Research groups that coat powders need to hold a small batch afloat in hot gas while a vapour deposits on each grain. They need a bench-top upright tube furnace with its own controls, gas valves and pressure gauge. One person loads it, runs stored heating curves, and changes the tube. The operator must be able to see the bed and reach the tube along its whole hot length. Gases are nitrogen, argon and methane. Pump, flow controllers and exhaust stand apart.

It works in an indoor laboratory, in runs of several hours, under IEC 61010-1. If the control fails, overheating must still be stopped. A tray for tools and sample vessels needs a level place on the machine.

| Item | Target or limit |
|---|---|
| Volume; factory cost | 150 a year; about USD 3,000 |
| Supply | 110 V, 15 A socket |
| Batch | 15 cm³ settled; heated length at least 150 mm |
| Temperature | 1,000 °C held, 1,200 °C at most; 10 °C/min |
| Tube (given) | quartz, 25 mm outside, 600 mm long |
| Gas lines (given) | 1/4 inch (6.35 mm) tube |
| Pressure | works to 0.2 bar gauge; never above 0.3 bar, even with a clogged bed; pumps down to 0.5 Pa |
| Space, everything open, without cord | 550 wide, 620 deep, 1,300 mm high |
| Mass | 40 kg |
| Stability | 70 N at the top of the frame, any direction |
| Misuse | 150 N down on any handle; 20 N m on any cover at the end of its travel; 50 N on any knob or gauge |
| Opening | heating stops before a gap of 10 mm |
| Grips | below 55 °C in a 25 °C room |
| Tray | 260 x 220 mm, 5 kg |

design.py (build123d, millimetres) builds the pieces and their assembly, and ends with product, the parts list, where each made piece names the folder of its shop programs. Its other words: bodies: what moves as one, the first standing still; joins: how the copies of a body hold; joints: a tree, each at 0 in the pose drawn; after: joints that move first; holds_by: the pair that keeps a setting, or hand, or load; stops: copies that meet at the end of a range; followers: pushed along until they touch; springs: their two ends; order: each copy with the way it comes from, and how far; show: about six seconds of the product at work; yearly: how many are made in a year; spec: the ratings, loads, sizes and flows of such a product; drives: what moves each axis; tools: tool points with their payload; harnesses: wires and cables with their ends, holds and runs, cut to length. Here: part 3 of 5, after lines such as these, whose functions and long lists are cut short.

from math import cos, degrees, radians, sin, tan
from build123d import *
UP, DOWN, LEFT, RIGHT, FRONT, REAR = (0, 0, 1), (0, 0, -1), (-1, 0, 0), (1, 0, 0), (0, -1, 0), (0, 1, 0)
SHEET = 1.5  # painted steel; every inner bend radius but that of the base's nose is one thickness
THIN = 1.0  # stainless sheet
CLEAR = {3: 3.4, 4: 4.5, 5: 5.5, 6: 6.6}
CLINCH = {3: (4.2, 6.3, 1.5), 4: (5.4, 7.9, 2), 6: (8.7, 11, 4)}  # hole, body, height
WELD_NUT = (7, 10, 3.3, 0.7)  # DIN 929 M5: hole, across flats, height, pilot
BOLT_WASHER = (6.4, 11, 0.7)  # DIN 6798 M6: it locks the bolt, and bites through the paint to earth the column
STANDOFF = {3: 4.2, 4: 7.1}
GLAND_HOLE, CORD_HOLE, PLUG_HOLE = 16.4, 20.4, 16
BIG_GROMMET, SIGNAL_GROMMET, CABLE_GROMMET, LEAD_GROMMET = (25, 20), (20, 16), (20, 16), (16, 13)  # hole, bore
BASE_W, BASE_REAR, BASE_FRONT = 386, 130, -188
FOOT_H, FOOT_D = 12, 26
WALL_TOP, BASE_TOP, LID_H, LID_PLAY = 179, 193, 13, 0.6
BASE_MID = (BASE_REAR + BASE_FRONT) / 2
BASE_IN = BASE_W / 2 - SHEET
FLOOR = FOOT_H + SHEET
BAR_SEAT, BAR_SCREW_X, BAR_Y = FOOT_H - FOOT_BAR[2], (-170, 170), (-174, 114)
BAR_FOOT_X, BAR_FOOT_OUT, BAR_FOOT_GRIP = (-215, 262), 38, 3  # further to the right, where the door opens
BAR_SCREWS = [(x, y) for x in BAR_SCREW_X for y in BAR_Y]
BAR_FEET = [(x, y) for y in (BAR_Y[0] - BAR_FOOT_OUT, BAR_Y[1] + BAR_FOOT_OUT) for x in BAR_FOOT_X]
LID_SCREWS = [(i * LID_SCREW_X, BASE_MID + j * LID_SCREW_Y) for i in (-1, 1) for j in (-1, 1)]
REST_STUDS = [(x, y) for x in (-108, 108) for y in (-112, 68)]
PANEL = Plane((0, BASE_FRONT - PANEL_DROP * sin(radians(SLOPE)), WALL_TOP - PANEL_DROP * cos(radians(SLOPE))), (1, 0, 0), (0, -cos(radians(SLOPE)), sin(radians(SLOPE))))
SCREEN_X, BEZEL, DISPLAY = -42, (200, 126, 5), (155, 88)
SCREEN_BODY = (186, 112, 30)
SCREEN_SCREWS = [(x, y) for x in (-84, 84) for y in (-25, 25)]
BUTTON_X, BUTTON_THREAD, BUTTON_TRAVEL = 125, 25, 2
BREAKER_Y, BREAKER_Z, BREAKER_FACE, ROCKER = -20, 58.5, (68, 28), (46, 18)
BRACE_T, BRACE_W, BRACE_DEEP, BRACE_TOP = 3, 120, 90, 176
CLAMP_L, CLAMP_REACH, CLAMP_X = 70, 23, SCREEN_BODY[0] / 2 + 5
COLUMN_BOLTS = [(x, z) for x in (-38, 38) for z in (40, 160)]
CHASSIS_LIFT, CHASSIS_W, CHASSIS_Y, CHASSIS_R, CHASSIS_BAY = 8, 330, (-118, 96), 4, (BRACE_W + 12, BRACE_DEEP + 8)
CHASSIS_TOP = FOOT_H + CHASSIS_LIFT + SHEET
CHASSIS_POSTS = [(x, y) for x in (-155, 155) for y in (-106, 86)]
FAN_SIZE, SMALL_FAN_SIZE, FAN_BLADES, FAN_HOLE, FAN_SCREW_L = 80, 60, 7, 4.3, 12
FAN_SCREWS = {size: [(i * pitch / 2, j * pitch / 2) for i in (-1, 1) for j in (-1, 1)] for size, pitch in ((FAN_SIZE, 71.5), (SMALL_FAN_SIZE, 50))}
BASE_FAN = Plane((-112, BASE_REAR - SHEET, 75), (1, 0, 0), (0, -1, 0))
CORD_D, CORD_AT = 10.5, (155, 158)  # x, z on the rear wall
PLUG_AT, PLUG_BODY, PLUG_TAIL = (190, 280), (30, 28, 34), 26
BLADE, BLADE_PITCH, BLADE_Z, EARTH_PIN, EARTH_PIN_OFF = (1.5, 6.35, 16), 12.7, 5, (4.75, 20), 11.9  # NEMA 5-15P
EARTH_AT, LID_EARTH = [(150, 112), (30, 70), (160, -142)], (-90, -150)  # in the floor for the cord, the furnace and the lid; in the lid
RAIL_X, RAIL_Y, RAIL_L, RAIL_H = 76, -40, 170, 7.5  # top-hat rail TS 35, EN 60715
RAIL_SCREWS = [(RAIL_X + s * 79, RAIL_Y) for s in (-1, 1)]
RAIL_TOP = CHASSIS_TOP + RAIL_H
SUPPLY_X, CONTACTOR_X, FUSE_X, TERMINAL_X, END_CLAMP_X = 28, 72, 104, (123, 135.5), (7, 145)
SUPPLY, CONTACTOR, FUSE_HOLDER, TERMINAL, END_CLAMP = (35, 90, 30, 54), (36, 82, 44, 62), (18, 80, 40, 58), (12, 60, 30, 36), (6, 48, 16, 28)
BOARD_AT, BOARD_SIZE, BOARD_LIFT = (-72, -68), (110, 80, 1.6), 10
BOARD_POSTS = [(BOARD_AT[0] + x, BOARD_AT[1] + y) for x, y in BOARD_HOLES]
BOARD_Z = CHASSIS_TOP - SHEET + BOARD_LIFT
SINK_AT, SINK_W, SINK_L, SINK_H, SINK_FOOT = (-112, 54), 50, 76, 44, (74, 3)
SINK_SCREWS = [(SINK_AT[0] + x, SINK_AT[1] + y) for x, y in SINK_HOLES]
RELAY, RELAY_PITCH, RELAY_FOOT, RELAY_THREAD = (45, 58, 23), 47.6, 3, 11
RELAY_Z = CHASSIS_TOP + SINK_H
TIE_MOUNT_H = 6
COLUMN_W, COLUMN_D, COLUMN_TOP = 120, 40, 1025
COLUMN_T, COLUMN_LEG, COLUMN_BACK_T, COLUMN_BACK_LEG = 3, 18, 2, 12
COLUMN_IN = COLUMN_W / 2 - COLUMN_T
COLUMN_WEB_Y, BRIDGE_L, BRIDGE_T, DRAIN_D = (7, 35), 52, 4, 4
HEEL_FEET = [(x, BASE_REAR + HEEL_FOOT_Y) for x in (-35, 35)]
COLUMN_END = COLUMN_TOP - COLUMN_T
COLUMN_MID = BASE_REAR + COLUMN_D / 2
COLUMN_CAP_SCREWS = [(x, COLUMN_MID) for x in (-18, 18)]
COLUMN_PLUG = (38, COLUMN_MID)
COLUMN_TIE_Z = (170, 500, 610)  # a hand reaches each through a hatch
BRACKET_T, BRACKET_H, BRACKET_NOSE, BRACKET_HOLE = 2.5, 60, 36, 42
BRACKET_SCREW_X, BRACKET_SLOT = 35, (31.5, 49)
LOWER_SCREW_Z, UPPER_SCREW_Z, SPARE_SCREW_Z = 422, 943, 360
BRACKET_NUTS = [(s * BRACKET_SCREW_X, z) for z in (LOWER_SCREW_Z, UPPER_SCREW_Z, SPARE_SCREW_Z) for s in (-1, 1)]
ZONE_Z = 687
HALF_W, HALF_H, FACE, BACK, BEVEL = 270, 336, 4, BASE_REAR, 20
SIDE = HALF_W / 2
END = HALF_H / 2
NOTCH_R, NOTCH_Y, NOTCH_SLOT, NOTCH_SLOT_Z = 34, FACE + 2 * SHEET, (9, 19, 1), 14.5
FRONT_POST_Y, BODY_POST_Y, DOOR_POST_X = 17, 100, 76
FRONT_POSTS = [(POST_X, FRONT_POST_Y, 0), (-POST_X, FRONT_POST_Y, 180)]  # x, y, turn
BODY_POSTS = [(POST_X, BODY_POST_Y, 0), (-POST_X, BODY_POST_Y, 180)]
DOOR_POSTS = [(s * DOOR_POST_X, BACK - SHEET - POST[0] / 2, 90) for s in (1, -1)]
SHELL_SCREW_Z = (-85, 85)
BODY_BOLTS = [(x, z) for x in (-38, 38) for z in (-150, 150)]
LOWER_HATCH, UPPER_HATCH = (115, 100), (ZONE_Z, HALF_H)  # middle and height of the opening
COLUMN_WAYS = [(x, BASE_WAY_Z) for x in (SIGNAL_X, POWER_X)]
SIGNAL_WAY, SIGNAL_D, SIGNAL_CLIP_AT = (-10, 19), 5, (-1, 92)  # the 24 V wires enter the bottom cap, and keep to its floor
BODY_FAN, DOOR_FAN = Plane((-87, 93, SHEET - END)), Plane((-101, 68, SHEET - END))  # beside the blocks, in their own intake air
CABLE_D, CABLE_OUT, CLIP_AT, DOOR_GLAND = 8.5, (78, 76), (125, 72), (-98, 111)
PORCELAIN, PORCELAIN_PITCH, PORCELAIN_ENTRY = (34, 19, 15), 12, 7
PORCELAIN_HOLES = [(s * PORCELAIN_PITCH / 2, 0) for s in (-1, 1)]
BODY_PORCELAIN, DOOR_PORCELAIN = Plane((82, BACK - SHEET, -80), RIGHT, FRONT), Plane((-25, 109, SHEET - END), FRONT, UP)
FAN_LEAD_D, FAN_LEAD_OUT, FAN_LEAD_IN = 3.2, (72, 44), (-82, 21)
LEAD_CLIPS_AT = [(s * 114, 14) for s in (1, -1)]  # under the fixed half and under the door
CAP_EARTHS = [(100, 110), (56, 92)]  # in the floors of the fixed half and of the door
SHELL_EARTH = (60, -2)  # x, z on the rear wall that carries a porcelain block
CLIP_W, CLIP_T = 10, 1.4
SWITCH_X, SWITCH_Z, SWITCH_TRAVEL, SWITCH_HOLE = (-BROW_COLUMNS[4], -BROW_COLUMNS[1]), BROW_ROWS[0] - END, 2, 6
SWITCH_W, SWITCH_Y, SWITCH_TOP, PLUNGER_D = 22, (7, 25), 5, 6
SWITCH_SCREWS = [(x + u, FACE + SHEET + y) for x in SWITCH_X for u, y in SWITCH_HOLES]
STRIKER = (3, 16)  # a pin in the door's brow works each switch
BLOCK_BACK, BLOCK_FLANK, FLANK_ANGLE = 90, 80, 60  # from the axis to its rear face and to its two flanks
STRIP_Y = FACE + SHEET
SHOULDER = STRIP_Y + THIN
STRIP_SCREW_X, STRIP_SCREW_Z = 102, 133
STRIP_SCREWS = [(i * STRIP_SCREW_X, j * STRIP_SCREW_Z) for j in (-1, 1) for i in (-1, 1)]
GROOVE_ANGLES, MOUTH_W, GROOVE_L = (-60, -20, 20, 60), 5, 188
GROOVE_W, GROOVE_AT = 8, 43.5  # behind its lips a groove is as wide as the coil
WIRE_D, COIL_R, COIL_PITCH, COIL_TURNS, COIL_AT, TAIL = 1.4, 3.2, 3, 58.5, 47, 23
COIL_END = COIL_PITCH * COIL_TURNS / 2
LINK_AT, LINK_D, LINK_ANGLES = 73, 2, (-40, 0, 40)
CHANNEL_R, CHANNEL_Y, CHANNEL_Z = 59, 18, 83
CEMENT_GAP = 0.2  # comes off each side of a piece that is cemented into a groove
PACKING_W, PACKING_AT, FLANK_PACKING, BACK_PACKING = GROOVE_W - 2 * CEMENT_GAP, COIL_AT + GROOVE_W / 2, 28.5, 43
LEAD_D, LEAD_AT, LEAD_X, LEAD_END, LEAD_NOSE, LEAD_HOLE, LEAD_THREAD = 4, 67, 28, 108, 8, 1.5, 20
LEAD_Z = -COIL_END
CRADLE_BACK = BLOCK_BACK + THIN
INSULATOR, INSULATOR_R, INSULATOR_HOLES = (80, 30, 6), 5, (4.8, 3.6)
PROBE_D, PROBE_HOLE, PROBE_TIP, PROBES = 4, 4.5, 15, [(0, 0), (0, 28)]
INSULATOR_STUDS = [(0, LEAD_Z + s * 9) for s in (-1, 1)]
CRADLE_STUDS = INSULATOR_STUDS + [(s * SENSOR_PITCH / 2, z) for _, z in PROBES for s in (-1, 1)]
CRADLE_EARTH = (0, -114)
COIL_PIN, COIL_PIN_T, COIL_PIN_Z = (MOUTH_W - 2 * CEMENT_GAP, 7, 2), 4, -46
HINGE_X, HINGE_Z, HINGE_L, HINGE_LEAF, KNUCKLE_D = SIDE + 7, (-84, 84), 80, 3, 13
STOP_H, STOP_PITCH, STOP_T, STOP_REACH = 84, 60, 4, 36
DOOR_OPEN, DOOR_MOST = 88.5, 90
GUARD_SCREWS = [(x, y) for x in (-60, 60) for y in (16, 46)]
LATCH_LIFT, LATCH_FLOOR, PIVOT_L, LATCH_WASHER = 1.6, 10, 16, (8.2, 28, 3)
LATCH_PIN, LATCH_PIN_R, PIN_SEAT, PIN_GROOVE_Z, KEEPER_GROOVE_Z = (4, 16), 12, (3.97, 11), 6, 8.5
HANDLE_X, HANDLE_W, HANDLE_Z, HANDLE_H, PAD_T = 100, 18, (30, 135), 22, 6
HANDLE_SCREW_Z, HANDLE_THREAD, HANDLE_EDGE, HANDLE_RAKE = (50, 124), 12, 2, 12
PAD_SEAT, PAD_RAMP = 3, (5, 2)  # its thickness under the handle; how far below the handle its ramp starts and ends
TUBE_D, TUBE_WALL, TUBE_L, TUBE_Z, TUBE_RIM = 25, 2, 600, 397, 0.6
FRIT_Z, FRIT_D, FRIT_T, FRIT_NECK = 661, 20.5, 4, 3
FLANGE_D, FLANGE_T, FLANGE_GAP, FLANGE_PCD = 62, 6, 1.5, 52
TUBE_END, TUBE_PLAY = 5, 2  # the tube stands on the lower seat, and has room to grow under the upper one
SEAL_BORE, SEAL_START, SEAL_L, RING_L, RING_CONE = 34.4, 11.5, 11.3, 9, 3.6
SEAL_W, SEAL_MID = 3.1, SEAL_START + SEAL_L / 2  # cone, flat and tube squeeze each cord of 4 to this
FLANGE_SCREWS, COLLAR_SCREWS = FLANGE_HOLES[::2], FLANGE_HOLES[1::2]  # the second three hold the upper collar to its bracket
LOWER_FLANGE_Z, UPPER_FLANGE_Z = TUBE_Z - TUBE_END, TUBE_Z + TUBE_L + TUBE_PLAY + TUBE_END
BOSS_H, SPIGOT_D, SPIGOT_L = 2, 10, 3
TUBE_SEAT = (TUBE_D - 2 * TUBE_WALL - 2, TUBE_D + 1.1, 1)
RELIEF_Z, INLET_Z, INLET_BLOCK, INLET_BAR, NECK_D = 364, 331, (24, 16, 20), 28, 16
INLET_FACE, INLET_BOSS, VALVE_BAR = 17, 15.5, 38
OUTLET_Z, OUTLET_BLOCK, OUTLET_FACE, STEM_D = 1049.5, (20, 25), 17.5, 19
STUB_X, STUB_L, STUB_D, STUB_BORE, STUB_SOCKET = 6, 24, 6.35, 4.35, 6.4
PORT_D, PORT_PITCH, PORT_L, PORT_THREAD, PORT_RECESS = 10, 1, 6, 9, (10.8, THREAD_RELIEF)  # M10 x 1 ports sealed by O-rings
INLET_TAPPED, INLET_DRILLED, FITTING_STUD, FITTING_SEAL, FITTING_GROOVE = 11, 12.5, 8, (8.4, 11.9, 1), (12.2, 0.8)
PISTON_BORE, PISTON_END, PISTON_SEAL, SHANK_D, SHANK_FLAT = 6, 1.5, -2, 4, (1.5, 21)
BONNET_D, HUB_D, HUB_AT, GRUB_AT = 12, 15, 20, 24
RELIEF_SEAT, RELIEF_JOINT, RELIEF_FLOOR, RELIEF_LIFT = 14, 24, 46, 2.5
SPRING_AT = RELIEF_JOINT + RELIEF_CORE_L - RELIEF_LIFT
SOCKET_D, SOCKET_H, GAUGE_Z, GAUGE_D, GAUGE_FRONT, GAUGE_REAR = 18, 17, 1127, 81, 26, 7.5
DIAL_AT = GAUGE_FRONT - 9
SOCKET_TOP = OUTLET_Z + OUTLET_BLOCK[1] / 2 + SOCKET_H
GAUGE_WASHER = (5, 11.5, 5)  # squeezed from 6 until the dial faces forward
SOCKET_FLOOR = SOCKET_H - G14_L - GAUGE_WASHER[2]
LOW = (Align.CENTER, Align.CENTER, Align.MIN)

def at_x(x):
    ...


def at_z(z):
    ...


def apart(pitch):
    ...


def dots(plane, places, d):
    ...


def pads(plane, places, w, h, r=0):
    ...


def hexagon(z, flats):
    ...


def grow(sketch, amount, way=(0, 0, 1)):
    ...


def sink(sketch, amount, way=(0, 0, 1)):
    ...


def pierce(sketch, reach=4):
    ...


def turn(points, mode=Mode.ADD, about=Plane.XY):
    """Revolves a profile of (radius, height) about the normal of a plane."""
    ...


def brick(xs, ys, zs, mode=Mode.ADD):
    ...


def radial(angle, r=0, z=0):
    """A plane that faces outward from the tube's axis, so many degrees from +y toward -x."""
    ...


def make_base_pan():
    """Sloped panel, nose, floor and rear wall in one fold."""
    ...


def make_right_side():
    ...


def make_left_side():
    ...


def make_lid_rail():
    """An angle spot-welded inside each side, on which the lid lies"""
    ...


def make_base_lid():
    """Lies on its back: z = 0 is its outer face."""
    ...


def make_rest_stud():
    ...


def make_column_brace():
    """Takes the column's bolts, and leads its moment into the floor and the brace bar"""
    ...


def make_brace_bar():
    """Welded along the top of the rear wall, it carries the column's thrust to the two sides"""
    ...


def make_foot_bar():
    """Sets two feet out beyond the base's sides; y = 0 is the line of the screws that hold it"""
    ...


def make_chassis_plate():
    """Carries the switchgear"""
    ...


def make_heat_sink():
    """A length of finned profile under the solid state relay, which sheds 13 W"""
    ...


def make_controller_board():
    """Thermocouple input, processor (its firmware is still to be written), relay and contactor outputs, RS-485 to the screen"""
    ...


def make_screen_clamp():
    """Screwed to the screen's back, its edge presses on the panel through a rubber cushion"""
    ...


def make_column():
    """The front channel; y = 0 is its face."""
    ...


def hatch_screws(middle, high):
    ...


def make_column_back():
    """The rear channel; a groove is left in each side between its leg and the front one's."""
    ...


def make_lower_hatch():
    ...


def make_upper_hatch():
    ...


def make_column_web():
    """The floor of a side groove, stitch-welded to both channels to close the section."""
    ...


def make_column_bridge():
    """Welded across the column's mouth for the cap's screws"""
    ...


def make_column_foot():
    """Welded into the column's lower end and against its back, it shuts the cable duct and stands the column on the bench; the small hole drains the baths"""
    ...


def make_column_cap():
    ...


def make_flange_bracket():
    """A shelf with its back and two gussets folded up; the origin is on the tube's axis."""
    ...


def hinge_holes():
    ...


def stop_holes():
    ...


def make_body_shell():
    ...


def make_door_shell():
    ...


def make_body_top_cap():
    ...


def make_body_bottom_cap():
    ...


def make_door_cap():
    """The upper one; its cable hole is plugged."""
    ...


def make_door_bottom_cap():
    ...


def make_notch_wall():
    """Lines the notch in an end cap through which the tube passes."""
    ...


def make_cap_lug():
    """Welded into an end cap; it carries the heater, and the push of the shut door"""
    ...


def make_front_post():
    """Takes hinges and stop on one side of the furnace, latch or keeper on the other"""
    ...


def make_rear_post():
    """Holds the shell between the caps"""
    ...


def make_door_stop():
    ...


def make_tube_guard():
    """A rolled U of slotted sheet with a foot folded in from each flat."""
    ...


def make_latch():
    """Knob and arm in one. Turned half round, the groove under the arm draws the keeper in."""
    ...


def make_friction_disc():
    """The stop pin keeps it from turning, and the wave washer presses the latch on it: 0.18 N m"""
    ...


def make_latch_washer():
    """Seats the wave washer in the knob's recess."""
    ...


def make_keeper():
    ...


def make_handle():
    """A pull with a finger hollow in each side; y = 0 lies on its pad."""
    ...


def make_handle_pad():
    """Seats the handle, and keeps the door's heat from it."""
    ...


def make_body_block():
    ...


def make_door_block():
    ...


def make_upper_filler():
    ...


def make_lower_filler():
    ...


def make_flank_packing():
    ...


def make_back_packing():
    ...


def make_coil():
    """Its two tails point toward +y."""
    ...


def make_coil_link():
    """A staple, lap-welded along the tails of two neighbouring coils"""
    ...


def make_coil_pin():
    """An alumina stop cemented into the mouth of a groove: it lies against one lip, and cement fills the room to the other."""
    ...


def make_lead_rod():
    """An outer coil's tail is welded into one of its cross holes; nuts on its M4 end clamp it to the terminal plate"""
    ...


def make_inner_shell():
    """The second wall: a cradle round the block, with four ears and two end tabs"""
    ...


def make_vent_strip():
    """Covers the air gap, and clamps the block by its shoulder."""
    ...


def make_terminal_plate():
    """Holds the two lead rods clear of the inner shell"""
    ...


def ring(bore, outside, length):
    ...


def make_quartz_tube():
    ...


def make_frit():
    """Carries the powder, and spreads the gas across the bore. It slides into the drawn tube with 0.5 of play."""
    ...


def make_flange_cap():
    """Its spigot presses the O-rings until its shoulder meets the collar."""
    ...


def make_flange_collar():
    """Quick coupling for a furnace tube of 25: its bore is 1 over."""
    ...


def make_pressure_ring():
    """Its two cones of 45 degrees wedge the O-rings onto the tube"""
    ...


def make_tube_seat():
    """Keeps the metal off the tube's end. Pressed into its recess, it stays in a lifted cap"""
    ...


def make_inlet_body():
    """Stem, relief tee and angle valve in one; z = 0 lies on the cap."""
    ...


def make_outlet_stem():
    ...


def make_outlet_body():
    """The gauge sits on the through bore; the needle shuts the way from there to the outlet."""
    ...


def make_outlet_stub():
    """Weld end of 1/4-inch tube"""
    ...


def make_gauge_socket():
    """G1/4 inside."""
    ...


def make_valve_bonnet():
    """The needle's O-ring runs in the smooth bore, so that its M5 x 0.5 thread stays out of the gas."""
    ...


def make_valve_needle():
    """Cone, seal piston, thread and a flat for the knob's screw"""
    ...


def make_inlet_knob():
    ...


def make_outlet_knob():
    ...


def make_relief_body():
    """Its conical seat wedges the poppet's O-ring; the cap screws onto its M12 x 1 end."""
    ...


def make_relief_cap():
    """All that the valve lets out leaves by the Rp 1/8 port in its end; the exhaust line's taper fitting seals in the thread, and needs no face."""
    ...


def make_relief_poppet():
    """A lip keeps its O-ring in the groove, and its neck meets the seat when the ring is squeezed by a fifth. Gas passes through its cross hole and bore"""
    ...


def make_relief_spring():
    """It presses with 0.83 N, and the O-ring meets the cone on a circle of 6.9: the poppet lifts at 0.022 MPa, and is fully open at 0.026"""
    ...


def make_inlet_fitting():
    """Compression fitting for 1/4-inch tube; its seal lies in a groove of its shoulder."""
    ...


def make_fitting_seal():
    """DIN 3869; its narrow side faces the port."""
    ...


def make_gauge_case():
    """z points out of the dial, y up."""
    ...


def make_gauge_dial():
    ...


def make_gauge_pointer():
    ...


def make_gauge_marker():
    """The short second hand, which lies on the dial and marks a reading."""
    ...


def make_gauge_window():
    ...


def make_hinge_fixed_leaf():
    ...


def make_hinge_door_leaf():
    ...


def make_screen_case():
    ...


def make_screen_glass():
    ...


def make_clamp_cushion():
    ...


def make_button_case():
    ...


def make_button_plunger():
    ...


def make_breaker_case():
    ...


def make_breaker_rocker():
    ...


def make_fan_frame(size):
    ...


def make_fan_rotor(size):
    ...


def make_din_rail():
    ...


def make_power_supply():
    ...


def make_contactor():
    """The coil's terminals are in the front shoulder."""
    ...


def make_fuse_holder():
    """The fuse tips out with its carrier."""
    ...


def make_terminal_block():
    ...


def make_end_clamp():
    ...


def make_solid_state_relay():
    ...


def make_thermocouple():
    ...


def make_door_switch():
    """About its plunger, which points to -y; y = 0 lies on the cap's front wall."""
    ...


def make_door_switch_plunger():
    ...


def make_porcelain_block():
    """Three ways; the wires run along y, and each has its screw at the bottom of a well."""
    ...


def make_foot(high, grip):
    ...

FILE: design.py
def make_grommet(hole, bore, wall):
    r = hole / 2
    with BuildPart() as p:
        turn([(bore / 2, -2, 0.8), (r + 2, -2, 1), (r + 2, 0), (r, 0), (r, wall), (r + 2, wall), (r + 2, wall + 2, 1), (bore / 2, wall + 2, 0.8)])
    return p.part


def make_plug(hole, wall):
    r = hole / 2
    with BuildPart() as p:
        turn([(0, 3.5), (r + 1.5, 3.5, 1.5), (r + 1.5, 0), (r, 0), (r, -wall), (r + 0.5, -wall), (r - 0.5, -wall - 3), (r - 1.5, -wall - 3), (r - 1.5, 0), (0, 0)])
    return p.part


def clip_eye(d):
    """How far beside the screw and above the sheet a P-clip holds its cable."""
    return (CLIP_W + d) / 2 + CLIP_T, d / 2 + CLIP_T


def make_cable_clip(d):
    """A P-clip; the cable runs along x."""
    eye = clip_eye(d)
    with BuildPart() as p:
        brick(apart(CLIP_W), (-CLIP_W / 2, eye[0]), (0, CLIP_T))
        extrude(dots(Plane.YZ, [eye], d + 2 * CLIP_T), CLIP_W / 2, both=True)
        pierce(dots(Plane.YZ, [eye], d), CLIP_W)
        pierce(dots(Plane.XY, [(0, 0)], CLEAR[4]))
    return p.part


def make_mains_plug():
    """Moulded onto the cord, which enters its ribbed tail at x = 0"""
    w, h, length = PLUG_BODY
    with BuildPart() as p:
        loft([pads(at_x(PLUG_TAIL), [(0, 0)], 0.6 * w, 0.6 * h, 6), pads(at_x(PLUG_TAIL + length / 3), [(0, 0)], w, h, 8)])
        grow(pads(at_x(PLUG_TAIL + length), [(0, 0)], w, h, 8), length * 2 / 3, LEFT)
        grow(dots(Plane.YZ, [(0, 0)], CORD_D + 2), PLUG_TAIL, RIGHT)
        for x in range(0, PLUG_TAIL - 3, 5):
            grow(dots(at_x(x), [(0, 0)], CORD_D + 4 + x / 8), 3, RIGHT)
    return p.part


def make_plug_blade():
    with BuildPart() as p:
        Box(*BLADE, align=LOW)
        fillet(p.edges().filter_by(Axis.X).group_by(Axis.Z)[-1], 2)
        pierce(dots(Plane.YZ, [(0, BLADE[2] - 4)], 3.2))
    return p.part


def make_tie_mount():
    """Self-adhesive; the wires run along x over its bridge."""
    with BuildPart() as p:
        grow(pads(Plane.XY, [(0, 0)], 19, 19, 2), 2)
        brick((-5, 5), (-3, 3), (2, TIE_MOUNT_H))
        brick((-3, 3), (-3, 3), (2, TIE_MOUNT_H - 1.5), Mode.SUBTRACT)
    return p.part


def make_gland():
    with BuildPart() as p:
        turn([(0, -8), (8, -8), (8, 0), (7.6, 0), (7.6, 5.5), (10.6, 5.5), (10.6, 19), (7.6, 25), (0, 25)])
        grow(hexagon(0, 19), 3.5)
        Hole(4.3)
    return p.part


def make_cord_gland():
    with BuildPart() as p:
        turn([(0, -9), (10, -9), (10, 0), (9.5, 0), (9.5, 7), (12, 7), (12, 21), (9, 28), (0, 28)])
        grow(hexagon(0, 24), 5)
        Hole(CORD_D / 2 + 0.05)
    return p.part


# ================================================================ standard parts
def make_button_screw(d, length):
    """ISO 7380."""
    r, high = {3: 2.85, 4: 3.8, 5: 4.75}[d], 0.55 * d
    with BuildPart() as p:
        turn([(0, -length), (d / 2, -length), (d / 2, 0), (r, 0), (r, 0.15 * high), (0.9 * r, 0.4 * high), (0.4 * r, high), (0, high)])
        sink(hexagon(0.4 * high, 0.6 * d), high)
    return p.part


def make_cap_screw(d, length):
    """ISO 4762."""
    r = {3: 2.75, 4: 3.5, 6: 5}[d]
    with BuildPart() as p:
        turn([(0, -length), (d / 2, -length), (d / 2, 0), (r, 0), (r, 0.9 * d), (0.9 * r, d), (0, d)])
        sink(hexagon(0.45 * d, 0.8 * d), d)
    return p.part


def make_fan_screw():
    with BuildPart() as p:
        turn([(0, -FAN_SCREW_L), (2, -FAN_SCREW_L), (2.5, 0.5 - FAN_SCREW_L), (2.5, 0), (4.5, 0), (4.5, 2, 1.2), (0, 2)])
        for cross in ((4.5, 1), (1, 4.5)):
            sink(pads(at_z(0.4), [(0, 0)], *cross), 2)
    return p.part


def make_shoulder_screw():
    """ISO 7379, 8 x 16, M6; z = 0 is its shoulder."""
    with BuildPart() as p:
        turn([(0, -11), (3, -11), (3, 0), (4, 0), (4, PIVOT_L), (6.5, PIVOT_L), (6.5, PIVOT_L + 5.5, 0.6), (0, PIVOT_L + 5.5)])
        sink(hexagon(PIVOT_L + 2, 4), 4)
    return p.part


def make_pin(d, z0, z1):
    """Clinch studs, dowels and set screws."""
    with BuildPart() as p:
        grow(dots(at_z(z0), [(0, 0)], d), z1 - z0)
    return p.part


def make_nut(d, flats, high):
    with BuildPart() as p:
        grow(hexagon(0, flats), high)
        Hole(d / 2)
    return p.part


def make_lock_nut():
    """ISO 10511, M3."""
    with BuildPart() as p:
        grow(hexagon(0, 5.5), 2.4)
        turn([(0, 2.4), (2.6, 2.4), (2.2, 4), (0, 4)])
        Hole(1.5)
    return p.part


def make_weld_nut():
    hole, flats, high, pilot = WELD_NUT
    with BuildPart() as p:
        grow(hexagon(0, flats), high)
        grow(dots(Plane.XY, [(0, 0)], hole - 0.1), pilot, DOWN)
        Hole(2.5)
    return p.part


def make_clinch_nut(d):
    hole, body, high = CLINCH[d]
    with BuildPart() as p:
        turn([(d / 2, -0.9), (hole / 2, -0.9), (hole / 2, 0), (body / 2, 0), (body / 2, high), (d / 2, high)])
    return p.part


def make_o_ring(bore, cord):
    with BuildPart() as p:
        Torus((bore + cord) / 2, cord / 2)
    return p.part


# ================================================================ places
TURNED = {UP: Rot(0, 0, 0), DOWN: Rot(0, 180, 0), LEFT: Rot(0, -90, 0), RIGHT: Rot(0, 90, 0), FRONT: Rot(90, 0, 0), REAR: Rot(-90, 0, 0)}


def on(x, y, z, way=UP):
    """A place whose z axis points that way."""
    return Pos(x, y, z) * TURNED[way]


def point(place, x=0, y=0, z=0):
    return [round(v, 3) for v in (place * Pos(x, y, z)).position]


def toward(place, way):
    return [round(v, 6) for v in (place * Pos(*way)).position - place.position]


LID = on(0, 0, BASE_TOP, DOWN)
BODY = Pos(0, 0, ZONE_Z)
SWUNG = Pos(HINGE_X, 0, ZONE_Z) * Rot(0, 0, DOOR_OPEN)
DOOR = SWUNG * Pos(-HINGE_X, 0, 0) * Rot(0, 0, 180)
HALVES = (BODY, DOOR)
CAPS = [half * end for half in HALVES for end in (on(0, 0, -END), on(0, 0, END, DOWN))]
BOLT_SEATS = [on(x, BASE_REAR - SHEET - BRACE_T, z, FRONT) for x, z in COLUMN_BOLTS] + [BODY * on(x, BACK + COLUMN_T, z, REAR) for x, z in BODY_BOLTS]
GUARDS = [DOOR * on(0, 0, -END, DOWN), DOOR * on(0, 0, END)]
LATCH = DOOR * Pos(SIDE, FRONT_POST_Y, 0) * Plane.YZ.location
FLANGES = (on(0, 0, LOWER_FLANGE_Z), on(0, 0, UPPER_FLANGE_Z, DOWN))
BRACKETS = (on(0, 0, LOWER_FLANGE_Z - BRACKET_T), FLANGES[1] * Pos(0, 0, 2 * FLANGE_T + FLANGE_GAP))
VALVES = (on(INLET_BLOCK[0] / 2, 0, INLET_Z, RIGHT), on(OUTLET_FACE, 0, OUTLET_Z, RIGHT))
RELIEF = on(-INLET_BLOCK[0] / 2, 0, RELIEF_Z, LEFT)
FITTING = on(-INLET_FACE, 0, INLET_Z, LEFT)
STUB = on(STUB_X, OUTLET_BLOCK[0] / 2 - SPIGOT_L, OUTLET_Z, REAR)
GAUGE = on(0, 0, GAUGE_Z, FRONT)
SCREEN, BUTTON = PANEL.location * Pos(SCREEN_X, 0, 0), PANEL.location * Pos(BUTTON_X, 0, 0)
BREAKER = Plane((-BASE_W / 2, BREAKER_Y, BREAKER_Z), FRONT, LEFT).location
FANS, FAN_SIZES = (BASE_FAN.location, BODY * BODY_FAN.location, DOOR * DOOR_FAN.location), (FAN_SIZE, SMALL_FAN_SIZE, SMALL_FAN_SIZE)
GLANDS = (on(CORD_AT[0], BASE_REAR, CORD_AT[1], REAR), DOOR * on(*DOOR_GLAND, -END, DOWN))
SWITCHES = [BODY * Pos(x, STRIP_Y, SWITCH_Z) for x in SWITCH_X]

PORCELAINS = (BODY * BODY_PORCELAIN.location, DOOR * DOOR_PORCELAIN.location)
CLIPS = [BODY * Pos(*CLIP_AT, -END) * Rot(180, 0, 0), CAPS[0] * Pos(*SIGNAL_CLIP_AT, SHEET) * Rot(0, 0, 90), *[half * on(*at, -END, DOWN) for half, at in zip(HALVES, LEAD_CLIPS_AT)]]
HATCH_SEATS = [on(x, BASE_REAR + COLUMN_D, z, REAR) for opening in (LOWER_HATCH, UPPER_HATCH) for x, z in hatch_screws(*opening)]
PLUG = Pos(*PLUG_AT, PLUG_BODY[1] / 2)
PLUG_FACE = PLUG * at_x(PLUG_TAIL + PLUG_BODY[2]).location
EARTHS = [on(*EARTH_AT[0], FOOT_H), *[half * on(CRADLE_EARTH[0], BLOCK_BACK, CRADLE_EARTH[1], REAR) for half in HALVES], *[on(*at, FOOT_H) for at in EARTH_AT[1:]],
          LID * Pos(*LID_EARTH, 0), *[cap * Pos(*at, 0) for cap, at in zip(CAPS[::2], CAP_EARTHS)], BODY * on(SHELL_EARTH[0], BACK, SHELL_EARTH[1], FRONT)]
EARTH_WALLS = (SHEET, THIN, THIN, *[SHEET] * 6)
LEADS = [half * on(s * LEAD_X, CRADLE_BACK + INSULATOR[2], LEAD_Z, REAR) for half in HALVES for s in (1, -1)]
PROBE_SEATS = [BODY * on(x, CRADLE_BACK, z, REAR) for x, z in PROBES]
NUT_H, LOCK_T, LUG_GAP = 3.2, 0.5, 1  # a ring lug lies between two M4 nuts
LINK_Z = COIL_END + (WIRE_D + LINK_D) / 2
LINKS = [Rot(0, 0, a) * TURNED[way] * Pos(0, 0, LINK_Z) for a, way in zip(LINK_ANGLES, (UP, DOWN, UP))]
# Tie mounts, each with what it sticks on
TIES = [("Chassis plate-1", on(-55, 5, CHASSIS_TOP)), ("Chassis plate-1", on(20, 21, CHASSIS_TOP)),
        ("Power supply-1", on(SUPPLY_X, RAIL_Y - 10, RAIL_TOP + SUPPLY[3])),
        ("Power supply-1", Plane((SUPPLY_X - SUPPLY[0] / 2, RAIL_Y, 71), REAR, LEFT).location),
        ("Column brace-1", Plane((-BRACE_W / 2, 90, 106), REAR, LEFT).location),
        ("Right side-1", Plane((BASE_IN, -15, 100), REAR, LEFT).location),
        ("Screen case-1", SCREEN * on(55, -15, -SCREEN_BODY[2], DOWN)),
        *[(f"Column web-{k}", Plane((-way[0] * (COLUMN_IN - COLUMN_BACK_T), COLUMN_MID, z), UP, way).location) for k, way in ((1, RIGHT), (2, LEFT)) for z in COLUMN_TIE_Z]]
# M3 clinch studs, each with what its nut clamps
STUDS = ([(half * on(x, BLOCK_BACK, z, REAR), THIN + INSULATOR[2]) for half in HALVES for x, z in INSULATOR_STUDS]
         + [(BODY * on(x, BLOCK_BACK, z, REAR), THIN + 1) for x, z in CRADLE_STUDS[2:]])

if __name__ == "__main__":
    m4x8, m4x10, m5x10, m5x12 = (make_button_screw(*size) for size in ((4, 8), (4, 10), (5, 10), (5, 12)))
    clinch4, clinch6, nut3, nut4 = make_clinch_nut(4), make_clinch_nut(6), make_nut(3, 5.5, 2.4), make_nut(4, 7, NUT_H)

    def each(piece, places):
        return [place * piece for place in places]

    assembly = Compound(children=[
        Pos(0, 0, 0) * make_base_pan(),  # Base pan-1
        Pos(-BASE_W / 2, 0, 0) * make_left_side(),  # Left side-1
        Pos(BASE_IN, 0, 0) * make_right_side(),  # Right side-1
        *each(make_lid_rail(), [Pos(s * BASE_IN, BASE_MID, BASE_TOP - SHEET) * Rot(0, 0, 90 - 90 * s) for s in (-1, 1)]),  # Lid rail
        Pos(0, BASE_REAR - SHEET, FLOOR) * make_column_brace(),  # Column brace-1
        Pos(0, BASE_REAR - SHEET, BRACE_TOP) * make_brace_bar(),  # Brace bar-1
        LID * make_base_lid(),  # Base lid-1
        *each(clinch4, [on(x, y, BASE_TOP - 2 * SHEET, DOWN) for x, y in LID_SCREWS]),  # Lid nut
        *each(m4x8, [on(x, y, BASE_TOP) for x, y in LID_SCREWS]),  # Lid screw
        *each(clinch6, [on(x, y, BASE_TOP - SHEET, DOWN) for x, y in REST_STUDS]),  # Rest nut
        *each(make_rest_stud(), [on(x, y, BASE_TOP) for x, y in REST_STUDS]),  # Rest stud
        *each(make_foot_bar(), [Pos(0, BAR_Y[0], BAR_SEAT), Pos(0, BAR_Y[1], FOOT_H) * Rot(180, 0, 0)]),  # Foot bar
        *each(make_foot(BAR_SEAT, BAR_FOOT_GRIP), [on(x, y, BAR_SEAT) for x, y in BAR_FEET]),  # Bar foot
        *each(m4x8, [on(x, y, BAR_SEAT - BAR_FOOT_GRIP, DOWN) for x, y in BAR_FEET]),  # Bar foot screw
        *each(make_foot(FOOT_H, 5), [on(x, y, FOOT_H) for x, y in HEEL_FEET]),  # Foot
        *each(clinch4, [on(x, y, FLOOR) for x, y in BAR_SCREWS] + [on(x, y, FOOT_H + COLUMN_T) for x, y in HEEL_FEET]),  # Foot nut
        *each(m4x10, [on(x, y, FOOT_H - 5, DOWN) for x, y in BAR_SCREWS + HEEL_FEET]),  # Foot screw
        SCREEN * make_screen_case(),  # Screen case-1
        SCREEN * Pos(0, 0, BEZEL[2] - 2) * make_screen_glass(),  # Screen glass-1
        *each(make_screen_clamp(), [SCREEN * Rot(0, 0, a) for a in (180, 0)]),  # Screen clamp
        *each(make_clamp_cushion(), [SCREEN * on(x, 0, -SHEET, DOWN) for x in apart(2 * CLAMP_X - SHEET)]),  # Clamp cushion
        *each(m4x8, [SCREEN * on(x, y, -SCREEN_BODY[2] - SHEET, DOWN) for x, y in SCREEN_SCREWS]),  # Screen screw
        BUTTON * make_button_case(),  # Button case-1
        BUTTON * make_button_plunger(),  # Button plunger-1
        BUTTON * on(0, 0, -SHEET, DOWN) * make_nut(BUTTON_THREAD, 29, 3),  # Button nut-1
        BREAKER * make_breaker_case(),  # Breaker case-1
        BREAKER * Pos(0, 0, -2) * Rot(0, 5, 0) * make_breaker_rocker(),  # Breaker rocker-1
        FANS[0] * make_fan_frame(FAN_SIZE),  # Fan frame-1
        FANS[0] * make_fan_rotor(FAN_SIZE),  # Fan rotor-1
        FANS[1] * make_fan_frame(SMALL_FAN_SIZE),  # Body fan frame-1
        FANS[1] * make_fan_rotor(SMALL_FAN_SIZE),  # Body fan rotor-1
        FANS[2] * make_fan_frame(SMALL_FAN_SIZE),  # Door fan frame-1
        FANS[2] * make_fan_rotor(SMALL_FAN_SIZE),  # Door fan rotor-1
        *each(make_fan_screw(), [fan * on(x, y, -SHEET, DOWN) for fan, size in zip(FANS, FAN_SIZES) for x, y in FAN_SCREWS[size]]),  # Fan screw
        PLUG * make_mains_plug(),  # Mains plug-1
        *each(make_plug_blade(), [PLUG_FACE * Pos(y, BLADE_Z, 0) for y in apart(BLADE_PITCH)]),  # Plug blade
        PLUG_FACE * Pos(0, BLADE_Z - EARTH_PIN_OFF, 0) * make_pin(EARTH_PIN[0], 0, EARTH_PIN[1]),  # Plug earth pin-1
        GLANDS[0] * make_cord_gland(),  # Cord gland-1
        GLANDS[0] * on(0, 0, -SHEET, DOWN) * make_nut(20, 26, 6),  # Cord gland nut-1
        GLANDS[1] * make_gland(),  # Gland-1
        GLANDS[1] * on(0, 0, -SHEET, DOWN) * make_nut(16, 20, 4),  # Gland nut-1
        *each(make_pin(4, 0, 12), EARTHS),  # Earth stud
        *each(ring(4.3, 8, LOCK_T), [stud * Pos(0, 0, wall + k * (LOCK_T + NUT_H + LUG_GAP)) for stud, wall in zip(EARTHS, EARTH_WALLS) for k in (0, 1)]),  # Earth washer
        *each(nut4, [stud * Pos(0, 0, wall + LOCK_T + k * (LOCK_T + NUT_H + LUG_GAP)) for stud, wall in zip(EARTHS, EARTH_WALLS) for k in (0, 1)]),  # Earth nut
        *each(ring(4, STANDOFF[4], CHASSIS_LIFT), [on(x, y, FOOT_H) for x, y in CHASSIS_POSTS]),  # Chassis standoff
        Pos(0, 0, CHASSIS_TOP - SHEET) * make_chassis_plate(),  # Chassis plate-1
        *each(m4x8, [on(x, y, CHASSIS_TOP) for x, y in CHASSIS_POSTS]),  # Chassis screw
        *each(clinch4, [on(x, y, CHASSIS_TOP - SHEET, DOWN) for x, y in RAIL_SCREWS + SINK_SCREWS]),  # Chassis nut
        Pos(RAIL_X, RAIL_Y, CHASSIS_TOP) * make_din_rail(),  # DIN rail-1
        *each(m4x8, [on(x, y, CHASSIS_TOP + 1) for x, y in RAIL_SCREWS]),  # Rail screw
        Pos(SUPPLY_X, RAIL_Y, RAIL_TOP) * make_power_supply(),  # Power supply-1
        Pos(CONTACTOR_X, RAIL_Y, RAIL_TOP) * make_contactor(),  # Contactor-1
        Pos(FUSE_X, RAIL_Y, RAIL_TOP) * make_fuse_holder(),  # Fuse holder-1
        *each(make_terminal_block(), [Pos(x, RAIL_Y, RAIL_TOP) for x in TERMINAL_X]),  # Terminal block
        *each(make_end_clamp(), [Pos(x, RAIL_Y, RAIL_TOP) for x in END_CLAMP_X]),  # End clamp
        Pos(*SINK_AT, CHASSIS_TOP) * make_heat_sink(),  # Heat sink-1
        *each(m4x8, [on(x, y, CHASSIS_TOP + SINK_FOOT[1]) for x, y in SINK_SCREWS]),  # Sink screw
        Pos(*SINK_AT, RELAY_Z) * make_solid_state_relay(),  # Solid state relay-1
        *each(m4x10, [on(SINK_AT[0], SINK_AT[1] + s * RELAY_PITCH / 2, RELAY_Z + RELAY_FOOT) for s in (-1, 1)]),  # Relay screw
        *each(ring(3, STANDOFF[3], BOARD_LIFT), [on(x, y, CHASSIS_TOP - SHEET) for x, y in BOARD_POSTS]),  # Board standoff
        *each(make_tie_mount(), [place for _, place in TIES]),  # Tie mount
        Pos(*BOARD_AT, BOARD_Z) * make_controller_board(),  # Controller board-1
        *each(make_cap_screw(3, 6), [on(x, y, BOARD_Z + BOARD_SIZE[2]) for x, y in BOARD_POSTS]),  # Board screw

        Pos(0, BASE_REAR, 0) * make_column(),  # Column-1
        Pos(0, BASE_REAR, 0) * make_column_back(),  # Column back-1
        *each(make_column_web(), [Pos(x, BASE_REAR, 0) for x in apart(2 * COLUMN_IN - COLUMN_BACK_T)]),  # Column web
        Pos(0, BASE_REAR, COLUMN_END - BRIDGE_T) * make_column_bridge(),  # Column bridge-1
        Pos(0, BASE_REAR, FOOT_H) * make_column_foot(),  # Column foot-1
        Pos(0, COLUMN_MID, COLUMN_END) * make_column_cap(),  # Column cap-1
        *each(m4x8, [on(x, y, COLUMN_TOP) for x, y in COLUMN_CAP_SCREWS]),  # Column cap screw
        on(*COLUMN_PLUG, COLUMN_TOP) * make_plug(PLUG_HOLE, COLUMN_T),  # Column plug-1
        on(0, BASE_REAR + COLUMN_D, LOWER_HATCH[0], REAR) * make_lower_hatch(),  # Lower hatch-1
        on(0, BASE_REAR + COLUMN_D, UPPER_HATCH[0], REAR) * make_upper_hatch(),  # Upper hatch-1
        *each(clinch4, [seat * on(0, 0, -COLUMN_BACK_T, DOWN) for seat in HATCH_SEATS]),  # Hatch nut
        *each(m4x8, [seat * Pos(0, 0, SHEET) for seat in HATCH_SEATS]),  # Hatch screw
        *each(clinch6, [on(x, BASE_REAR + COLUMN_T, z, REAR) for x, z in COLUMN_BOLTS]),  # Column nut
        *each(ring(*BOLT_WASHER), BOLT_SEATS),  # Bolt washer
        *each(make_cap_screw(6, 16), [seat * Pos(0, 0, BOLT_WASHER[2]) for seat in BOLT_SEATS[:4]]),  # Column bolt
        *each(make_grommet(*BIG_GROMMET, COLUMN_T), [on(x, BASE_REAR, z, REAR) for x, z in COLUMN_WAYS]),  # Column grommet
        *each(make_flange_bracket(), BRACKETS),  # Flange bracket
        *each(make_weld_nut(), [on(x, BASE_REAR + COLUMN_T, z, REAR) for x, z in BRACKET_NUTS]),  # Bracket nut
        *each(m5x10, [on(s * BRACKET_SCREW_X, BASE_REAR - t, z, FRONT) for z, t in ((LOWER_SCREW_Z, BRACKET_T), (UPPER_SCREW_Z, BRACKET_T), (SPARE_SCREW_Z, 0)) for s in (-1, 1)]),  # Bracket screw

        BODY * make_body_shell(),  # Body shell-1
        CAPS[0] * make_body_bottom_cap(),  # Body bottom cap-1
        CAPS[1] * make_body_top_cap(),  # Body top cap-1
        DOOR * make_door_shell(),  # Door shell-1
        CAPS[2] * make_door_bottom_cap(),  # Door bottom cap-1
        CAPS[3] * make_door_cap(),  # Door cap-1
        *each(make_notch_wall(), [cap * Pos(0, NOTCH_Y, 0) for cap in CAPS]),  # Notch wall
        *each(make_cap_lug(), [cap * Pos(s * STRIP_SCREW_X, SHOULDER + THIN, SHEET) for cap in CAPS for s in (-1, 1)]),  # Cap lug
        *each(make_front_post(), [half * Pos(x, y, 0) * Rot(0, 0, a) for half in HALVES for x, y, a in FRONT_POSTS]),  # Front post
        *each(make_rear_post(), [half * Pos(x, y, 0) * Rot(0, 0, a) for half, posts in zip(HALVES, (BODY_POSTS, DOOR_POSTS)) for x, y, a in posts]),  # Rear post
        *each(m4x10, [cap * on(x, y, 0, DOWN) for cap, posts in zip(CAPS, (BODY_POSTS, BODY_POSTS, DOOR_POSTS, DOOR_POSTS)) for x, y, _ in FRONT_POSTS + posts]),  # Cap screw
        *each(m4x8, [BODY * on(way[0] * SIDE, BODY_POST_Y, z, way) for way in (RIGHT, LEFT) for z in SHELL_SCREW_Z]),  # Shell screw
        *each(m4x8, [DOOR * on(x, BACK, z, REAR) for x, _, _ in DOOR_POSTS for z in SHELL_SCREW_Z]),  # Shell screw
        *each(clinch6, [BODY * on(x, BACK - SHEET, z, FRONT) for x, z in BODY_BOLTS]),  # Body nut
        *each(make_cap_screw(6, 12), [seat * Pos(0, 0, BOLT_WASHER[2]) for seat in BOLT_SEATS[4:]]),  # Body bolt
        *each(make_hinge_fixed_leaf(), [BODY * Pos(HINGE_X, 0, z) for z in HINGE_Z]),  # Hinge fixed leaf
        *each(make_hinge_door_leaf(), [SWUNG * Pos(0, 0, z) for z in HINGE_Z]),  # Hinge door leaf
        *each(m5x12, [half * on(way[0] * (SIDE + HINGE_LEAF), y, z, way) for half, way in zip(HALVES, (RIGHT, LEFT)) for y, z in hinge_holes()]),  # Hinge screw
        BODY * Pos(SIDE, 0, 0) * make_door_stop(),  # Door stop-1
        *each(m5x12, [BODY * on(SIDE + STOP_T, y, z, RIGHT) for y, z in stop_holes()]),  # Stop screw
        BODY * on(-SIDE, FRONT_POST_Y, 0, LEFT) * make_keeper(),  # Keeper-1
        LATCH * make_latch(),  # Latch-1
        LATCH * make_friction_disc(),  # Friction disc-1
        LATCH * Pos(0, 0, LATCH_FLOOR) * make_latch_washer(),  # Latch washer-1
        LATCH * Pos(0, 0, LATCH_FLOOR + LATCH_WASHER[2]) * ring(8.5, 12, PIVOT_L - LATCH_FLOOR - LATCH_WASHER[2]),  # Wave washer-1
        LATCH * make_shoulder_screw(),  # Latch pivot-1
        LATCH * Pos(0, -LATCH_PIN_R, -PIN_SEAT[1]) * make_pin(LATCH_PIN[0], 0, LATCH_PIN[1]),  # Latch stop pin-1
        DOOR * Pos(HANDLE_X, BACK, 0) * make_handle_pad(),  # Handle pad-1
        DOOR * Pos(HANDLE_X, BACK + PAD_SEAT, 0) * make_handle(),  # Handle-1
        *each(make_button_screw(4, 12), [DOOR * on(HANDLE_X, BACK - SHEET, z, FRONT) for z in HANDLE_SCREW_Z]),  # Handle screw
        *each(make_tube_guard(), GUARDS),  # Tube guard
        *each(clinch4, [guard * on(x, y, -SHEET, DOWN) for guard in GUARDS for x, y in GUARD_SCREWS]),  # Guard nut
        *each(m4x8, [guard * on(x, y, THIN) for guard in GUARDS for x, y in GUARD_SCREWS]),  # Guard screw
        CAPS[3] * on(*DOOR_GLAND, 0, DOWN) * make_plug(GLAND_HOLE, SHEET),  # Door plug-1
        CAPS[0] * Pos(*CABLE_OUT, 0) * make_grommet(*CABLE_GROMMET, SHEET),  # Cable grommet-1
        *each(make_grommet(*LEAD_GROMMET, SHEET), [CAPS[0] * Pos(*FAN_LEAD_OUT, 0), CAPS[2] * Pos(*FAN_LEAD_IN, 0)]),  # Lead grommet
        CLIPS[0] * make_cable_clip(CABLE_D),  # Cable clip-1
        CAPS[0] * on(SIGNAL_WAY[0], BACK, SIGNAL_WAY[1], FRONT) * make_grommet(*SIGNAL_GROMMET, SHEET),  # Signal grommet-1
        CLIPS[1] * make_cable_clip(SIGNAL_D),  # Signal clip-1
        *each(make_cable_clip(FAN_LEAD_D), CLIPS[2:]),  # Lead clip
        *each(m4x8, [place * Pos(0, 0, CLIP_T) for place in CLIPS]),  # Clip screw
        *each(clinch4, [place * on(0, 0, -SHEET, DOWN) for place in CLIPS]),  # Clip nut
        *each(make_porcelain_block(), PORCELAINS),  # Porcelain block
        *each(make_pin(3, 0, 20), [block * Pos(x, y, -SHEET) for block in PORCELAINS for x, y in PORCELAIN_HOLES]),  # Block stud
        *each(nut3, [block * Pos(x, y, PORCELAIN[2]) for block in PORCELAINS for x, y in PORCELAIN_HOLES]),  # Block nut
        *each(make_door_switch(), SWITCHES),  # Door switch
        *each(make_door_switch_plunger(), SWITCHES),  # Door switch plunger
        *each(make_pin(STRIKER[0], 0, STRIKER[1]), [DOOR * on(-x, STRIP_Y, SWITCH_Z, FRONT) for x in SWITCH_X]),  # Striker
        *each(make_button_screw(3, 20), [CAPS[0] * on(x, y, 0, DOWN) for x, y in SWITCH_SCREWS]),  # Switch screw
        *each(make_lock_nut(), [BODY * Pos(x, y, SWITCH_Z + SWITCH_TOP) for x, y in SWITCH_SCREWS]),  # Switch nut

        BODY * make_body_block(),  # Body block-1
        DOOR * make_door_block(),  # Door block-1
        *each(make_coil(), [half * Rot(0, 0, a) * Pos(0, COIL_AT, 0) for half in HALVES for a in GROOVE_ANGLES]),  # Heating coil
        *each(make_coil_link(), [half * link for half in HALVES for link in LINKS]),  # Coil link
        DOOR * radial(GROOVE_ANGLES[-1], COIL_AT - GROOVE_W / 2 - COIL_PIN_T, COIL_PIN_Z).location * Pos(CEMENT_GAP, 0, 0) * make_coil_pin(),  # Coil pin-1
        *each(make_lead_rod(), [half * on(0, 0, LEAD_Z, way) for half in HALVES for way in (UP, DOWN)]),  # Lead rod
        *each(make_flank_packing(), [half * Rot(0, 0, a) * Pos(0, PACKING_AT, 0) for half in HALVES for a in GROOVE_ANGLES[::3]]),  # Flank packing
        *each(make_back_packing(), [half * Rot(0, 0, a) * Pos(0, PACKING_AT, 0) for half in HALVES for a in GROOVE_ANGLES[1:3]]),  # Back packing
        *each(make_upper_filler(), [half * on(0, 0, CHANNEL_Z) for half in HALVES]),  # Upper filler
        *each(make_lower_filler(), [half * on(0, 0, -CHANNEL_Z, DOWN) for half in HALVES]),  # Lower filler
        *each(make_inner_shell(), HALVES),  # Inner shell
        *each(make_vent_strip(), [half * on(0, STRIP_Y, 0, way) for half in HALVES for way in (UP, DOWN)]),  # Vent strip
        *each(m4x8, [half * on(x, STRIP_Y, z, FRONT) for half in HALVES for x, z in STRIP_SCREWS]),  # Strip screw
        *each(make_terminal_plate(), [half * on(0, CRADLE_BACK, LEAD_Z, REAR) for half in HALVES]),  # Terminal plate
        *each(nut4, [lead * Pos(0, 0, k * (NUT_H + LUG_GAP)) for lead in LEADS for k in (0, 1)]),  # Terminal nut
        *each(make_nut(4, 7, 2), [lead * on(0, 0, -INSULATOR[2], DOWN) for lead in LEADS]),  # Backing nut
        *each(make_pin(3, 0, 12), [stud for stud, _ in STUDS]),  # Shell stud
        *each(nut3, [stud * Pos(0, 0, grip) for stud, grip in STUDS]),  # Shell nut
        *each(make_thermocouple(), PROBE_SEATS),  # Thermocouple

        Pos(0, 0, TUBE_Z) * make_quartz_tube(),  # Quartz tube-1
        Pos(0, 0, FRIT_Z) * make_frit(),  # Frit-1
        *each(make_flange_cap(), FLANGES),  # Flange cap
        *each(make_flange_collar(), FLANGES),  # Flange collar
        *each(make_tube_seat(), [flange * Pos(0, 0, TUBE_END - TUBE_SEAT[2]) for flange in FLANGES]),  # Tube seat
        *each(make_pressure_ring(), [flange * Pos(0, 0, SEAL_MID - RING_L / 2) for flange in FLANGES]),  # Pressure ring
        *each(make_o_ring(24, 4), [flange * Pos(0, 0, SEAL_MID + z) for flange in FLANGES for z in apart(SEAL_L - SEAL_W)]),  # Tube O-ring
        *each(make_cap_screw(4, 16), [FLANGES[0] * on(x, y, -BRACKET_T, DOWN) for x, y in FLANGE_SCREWS]),  # Lower flange screw
        *each(make_cap_screw(4, 16), [FLANGES[1] * on(x, y, 0, DOWN) for x, y in FLANGE_SCREWS]),  # Upper flange screw
        *each(m4x8, [BRACKETS[1] * Pos(x, y, BRACKET_T) for x, y in COLLAR_SCREWS]),  # Collar screw
        Pos(0, 0, LOWER_FLANGE_Z - BOSS_H) * make_inlet_body(),  # Inlet body-1

        FITTING * make_inlet_fitting(),  # Inlet fitting-1
        FITTING * Pos(0, 0, FITTING_GROOVE[1] - FITTING_SEAL[2]) * make_fitting_seal(),  # Fitting seal-1
        Pos(0, 0, UPPER_FLANGE_Z + BOSS_H) * make_outlet_stem(),  # Outlet stem-1
        Pos(0, 0, OUTLET_Z) * make_outlet_body(),  # Outlet body-1
        STUB * make_outlet_stub(),  # Outlet stub-1
        Pos(0, 0, SOCKET_TOP - SOCKET_H) * make_gauge_socket(),  # Gauge socket-1
        Pos(0, 0, SOCKET_TOP - SOCKET_H + SOCKET_FLOOR) * ring(*GAUGE_WASHER),  # Gauge washer-1
        *each(make_valve_bonnet(), VALVES),  # Valve bonnet
        *each(make_valve_needle(), VALVES),  # Valve needle
        *each(make_o_ring(3.5, 1.5), [valve * Pos(0, 0, PISTON_SEAL) for valve in VALVES]),  # Needle O-ring
        *each(make_o_ring(8, 1.5), [place * Pos(0, 0, -1) for place in (*VALVES, RELIEF)]),  # Port O-ring
        VALVES[0] * make_inlet_knob(),  # Inlet knob-1
        VALVES[1] * make_outlet_knob(),  # Outlet knob-1
        *each(make_pin(3, -6, 0), [valve * on(0, HUB_D / 2, GRUB_AT, REAR) for valve in VALVES]),  # Knob screw
        RELIEF * make_relief_body(),  # Relief body-1
        RELIEF * make_relief_cap(),  # Relief cap-1
        RELIEF * Pos(0, 0, RELIEF_JOINT + 1.2) * make_o_ring(10.5, 1),  # Exhaust O-ring-1
        RELIEF * make_relief_poppet(),  # Relief poppet-1
        RELIEF * Pos(0, 0, RELIEF_SEAT - 0.5) * make_o_ring(5, 1),  # Relief O-ring-1
        RELIEF * Pos(0, 0, SPRING_AT) * make_relief_spring(),  # Relief spring-1
        GAUGE * make_gauge_case(),  # Gauge case-1
        GAUGE * Pos(0, 0, DIAL_AT) * make_gauge_dial(),  # Gauge dial-1
        GAUGE * Pos(0, 0, DIAL_AT) * Rot(0, 0, 42) * make_gauge_pointer(),  # Gauge pointer-1
        GAUGE * Pos(0, 0, DIAL_AT) * Rot(0, 0, -30) * make_gauge_marker(),  # Gauge marker-1
        GAUGE * Pos(0, 0, GAUGE_FRONT - 4) * make_gauge_window(),  # Gauge window-1
    ])


# ================================================================ product
GREY, BRIGHT, BLACK = "#d2d3ce paint", "stainless steel", "black plastic"
DC01, S235, SS304, FIBRE, FECRAL = "steel DC01", "mild steel S235", "stainless steel 304", "ceramic fibre board", "kanthal FeCrAl"


def made(material, finish, *names, **more):
    return {name: {"folder": name.lower().replace(" ", "_"), "material": material, "finish": finish, **more} for name in names}


def bought(what, *names, **more):
    return {name: {"bought": what, **more} for name in names}


def thread(male, d, pitch, start, end):
    ends = [[0, 0, at] if isinstance(at, (int, float)) else list(at) for at in (start, end)]
    return {"male": male, "d": d, "pitch": pitch, "from": ends[0], "to": ends[1]}


def copies(name, first, last=None):
    """Name-1 to Name-first, or Name-first to Name-last."""
    return [f"{name}-{k}" for k in (range(first, last + 1) if last else range(1, first + 1))]


def pairs(ones, others, how):
    """Joins each of the ones to its share of the others."""
    return [[one, others[k * len(others) // len(ones)], how] for k, one in enumerate(ones)]


def put(what, way=None, travel=30, frame=Pos(0, 0, 0)):
    step = {"put": [what] if isinstance(what, str) else what}
    return {**step, "from": toward(frame, way), "travel": travel} if way else step


def group(name, *steps):
    return {"group": name, "steps": list(steps)}


NOSE_THREAD = thread(True, PORT_D, PORT_PITCH, -PORT_RECESS[1], -PORT_L)
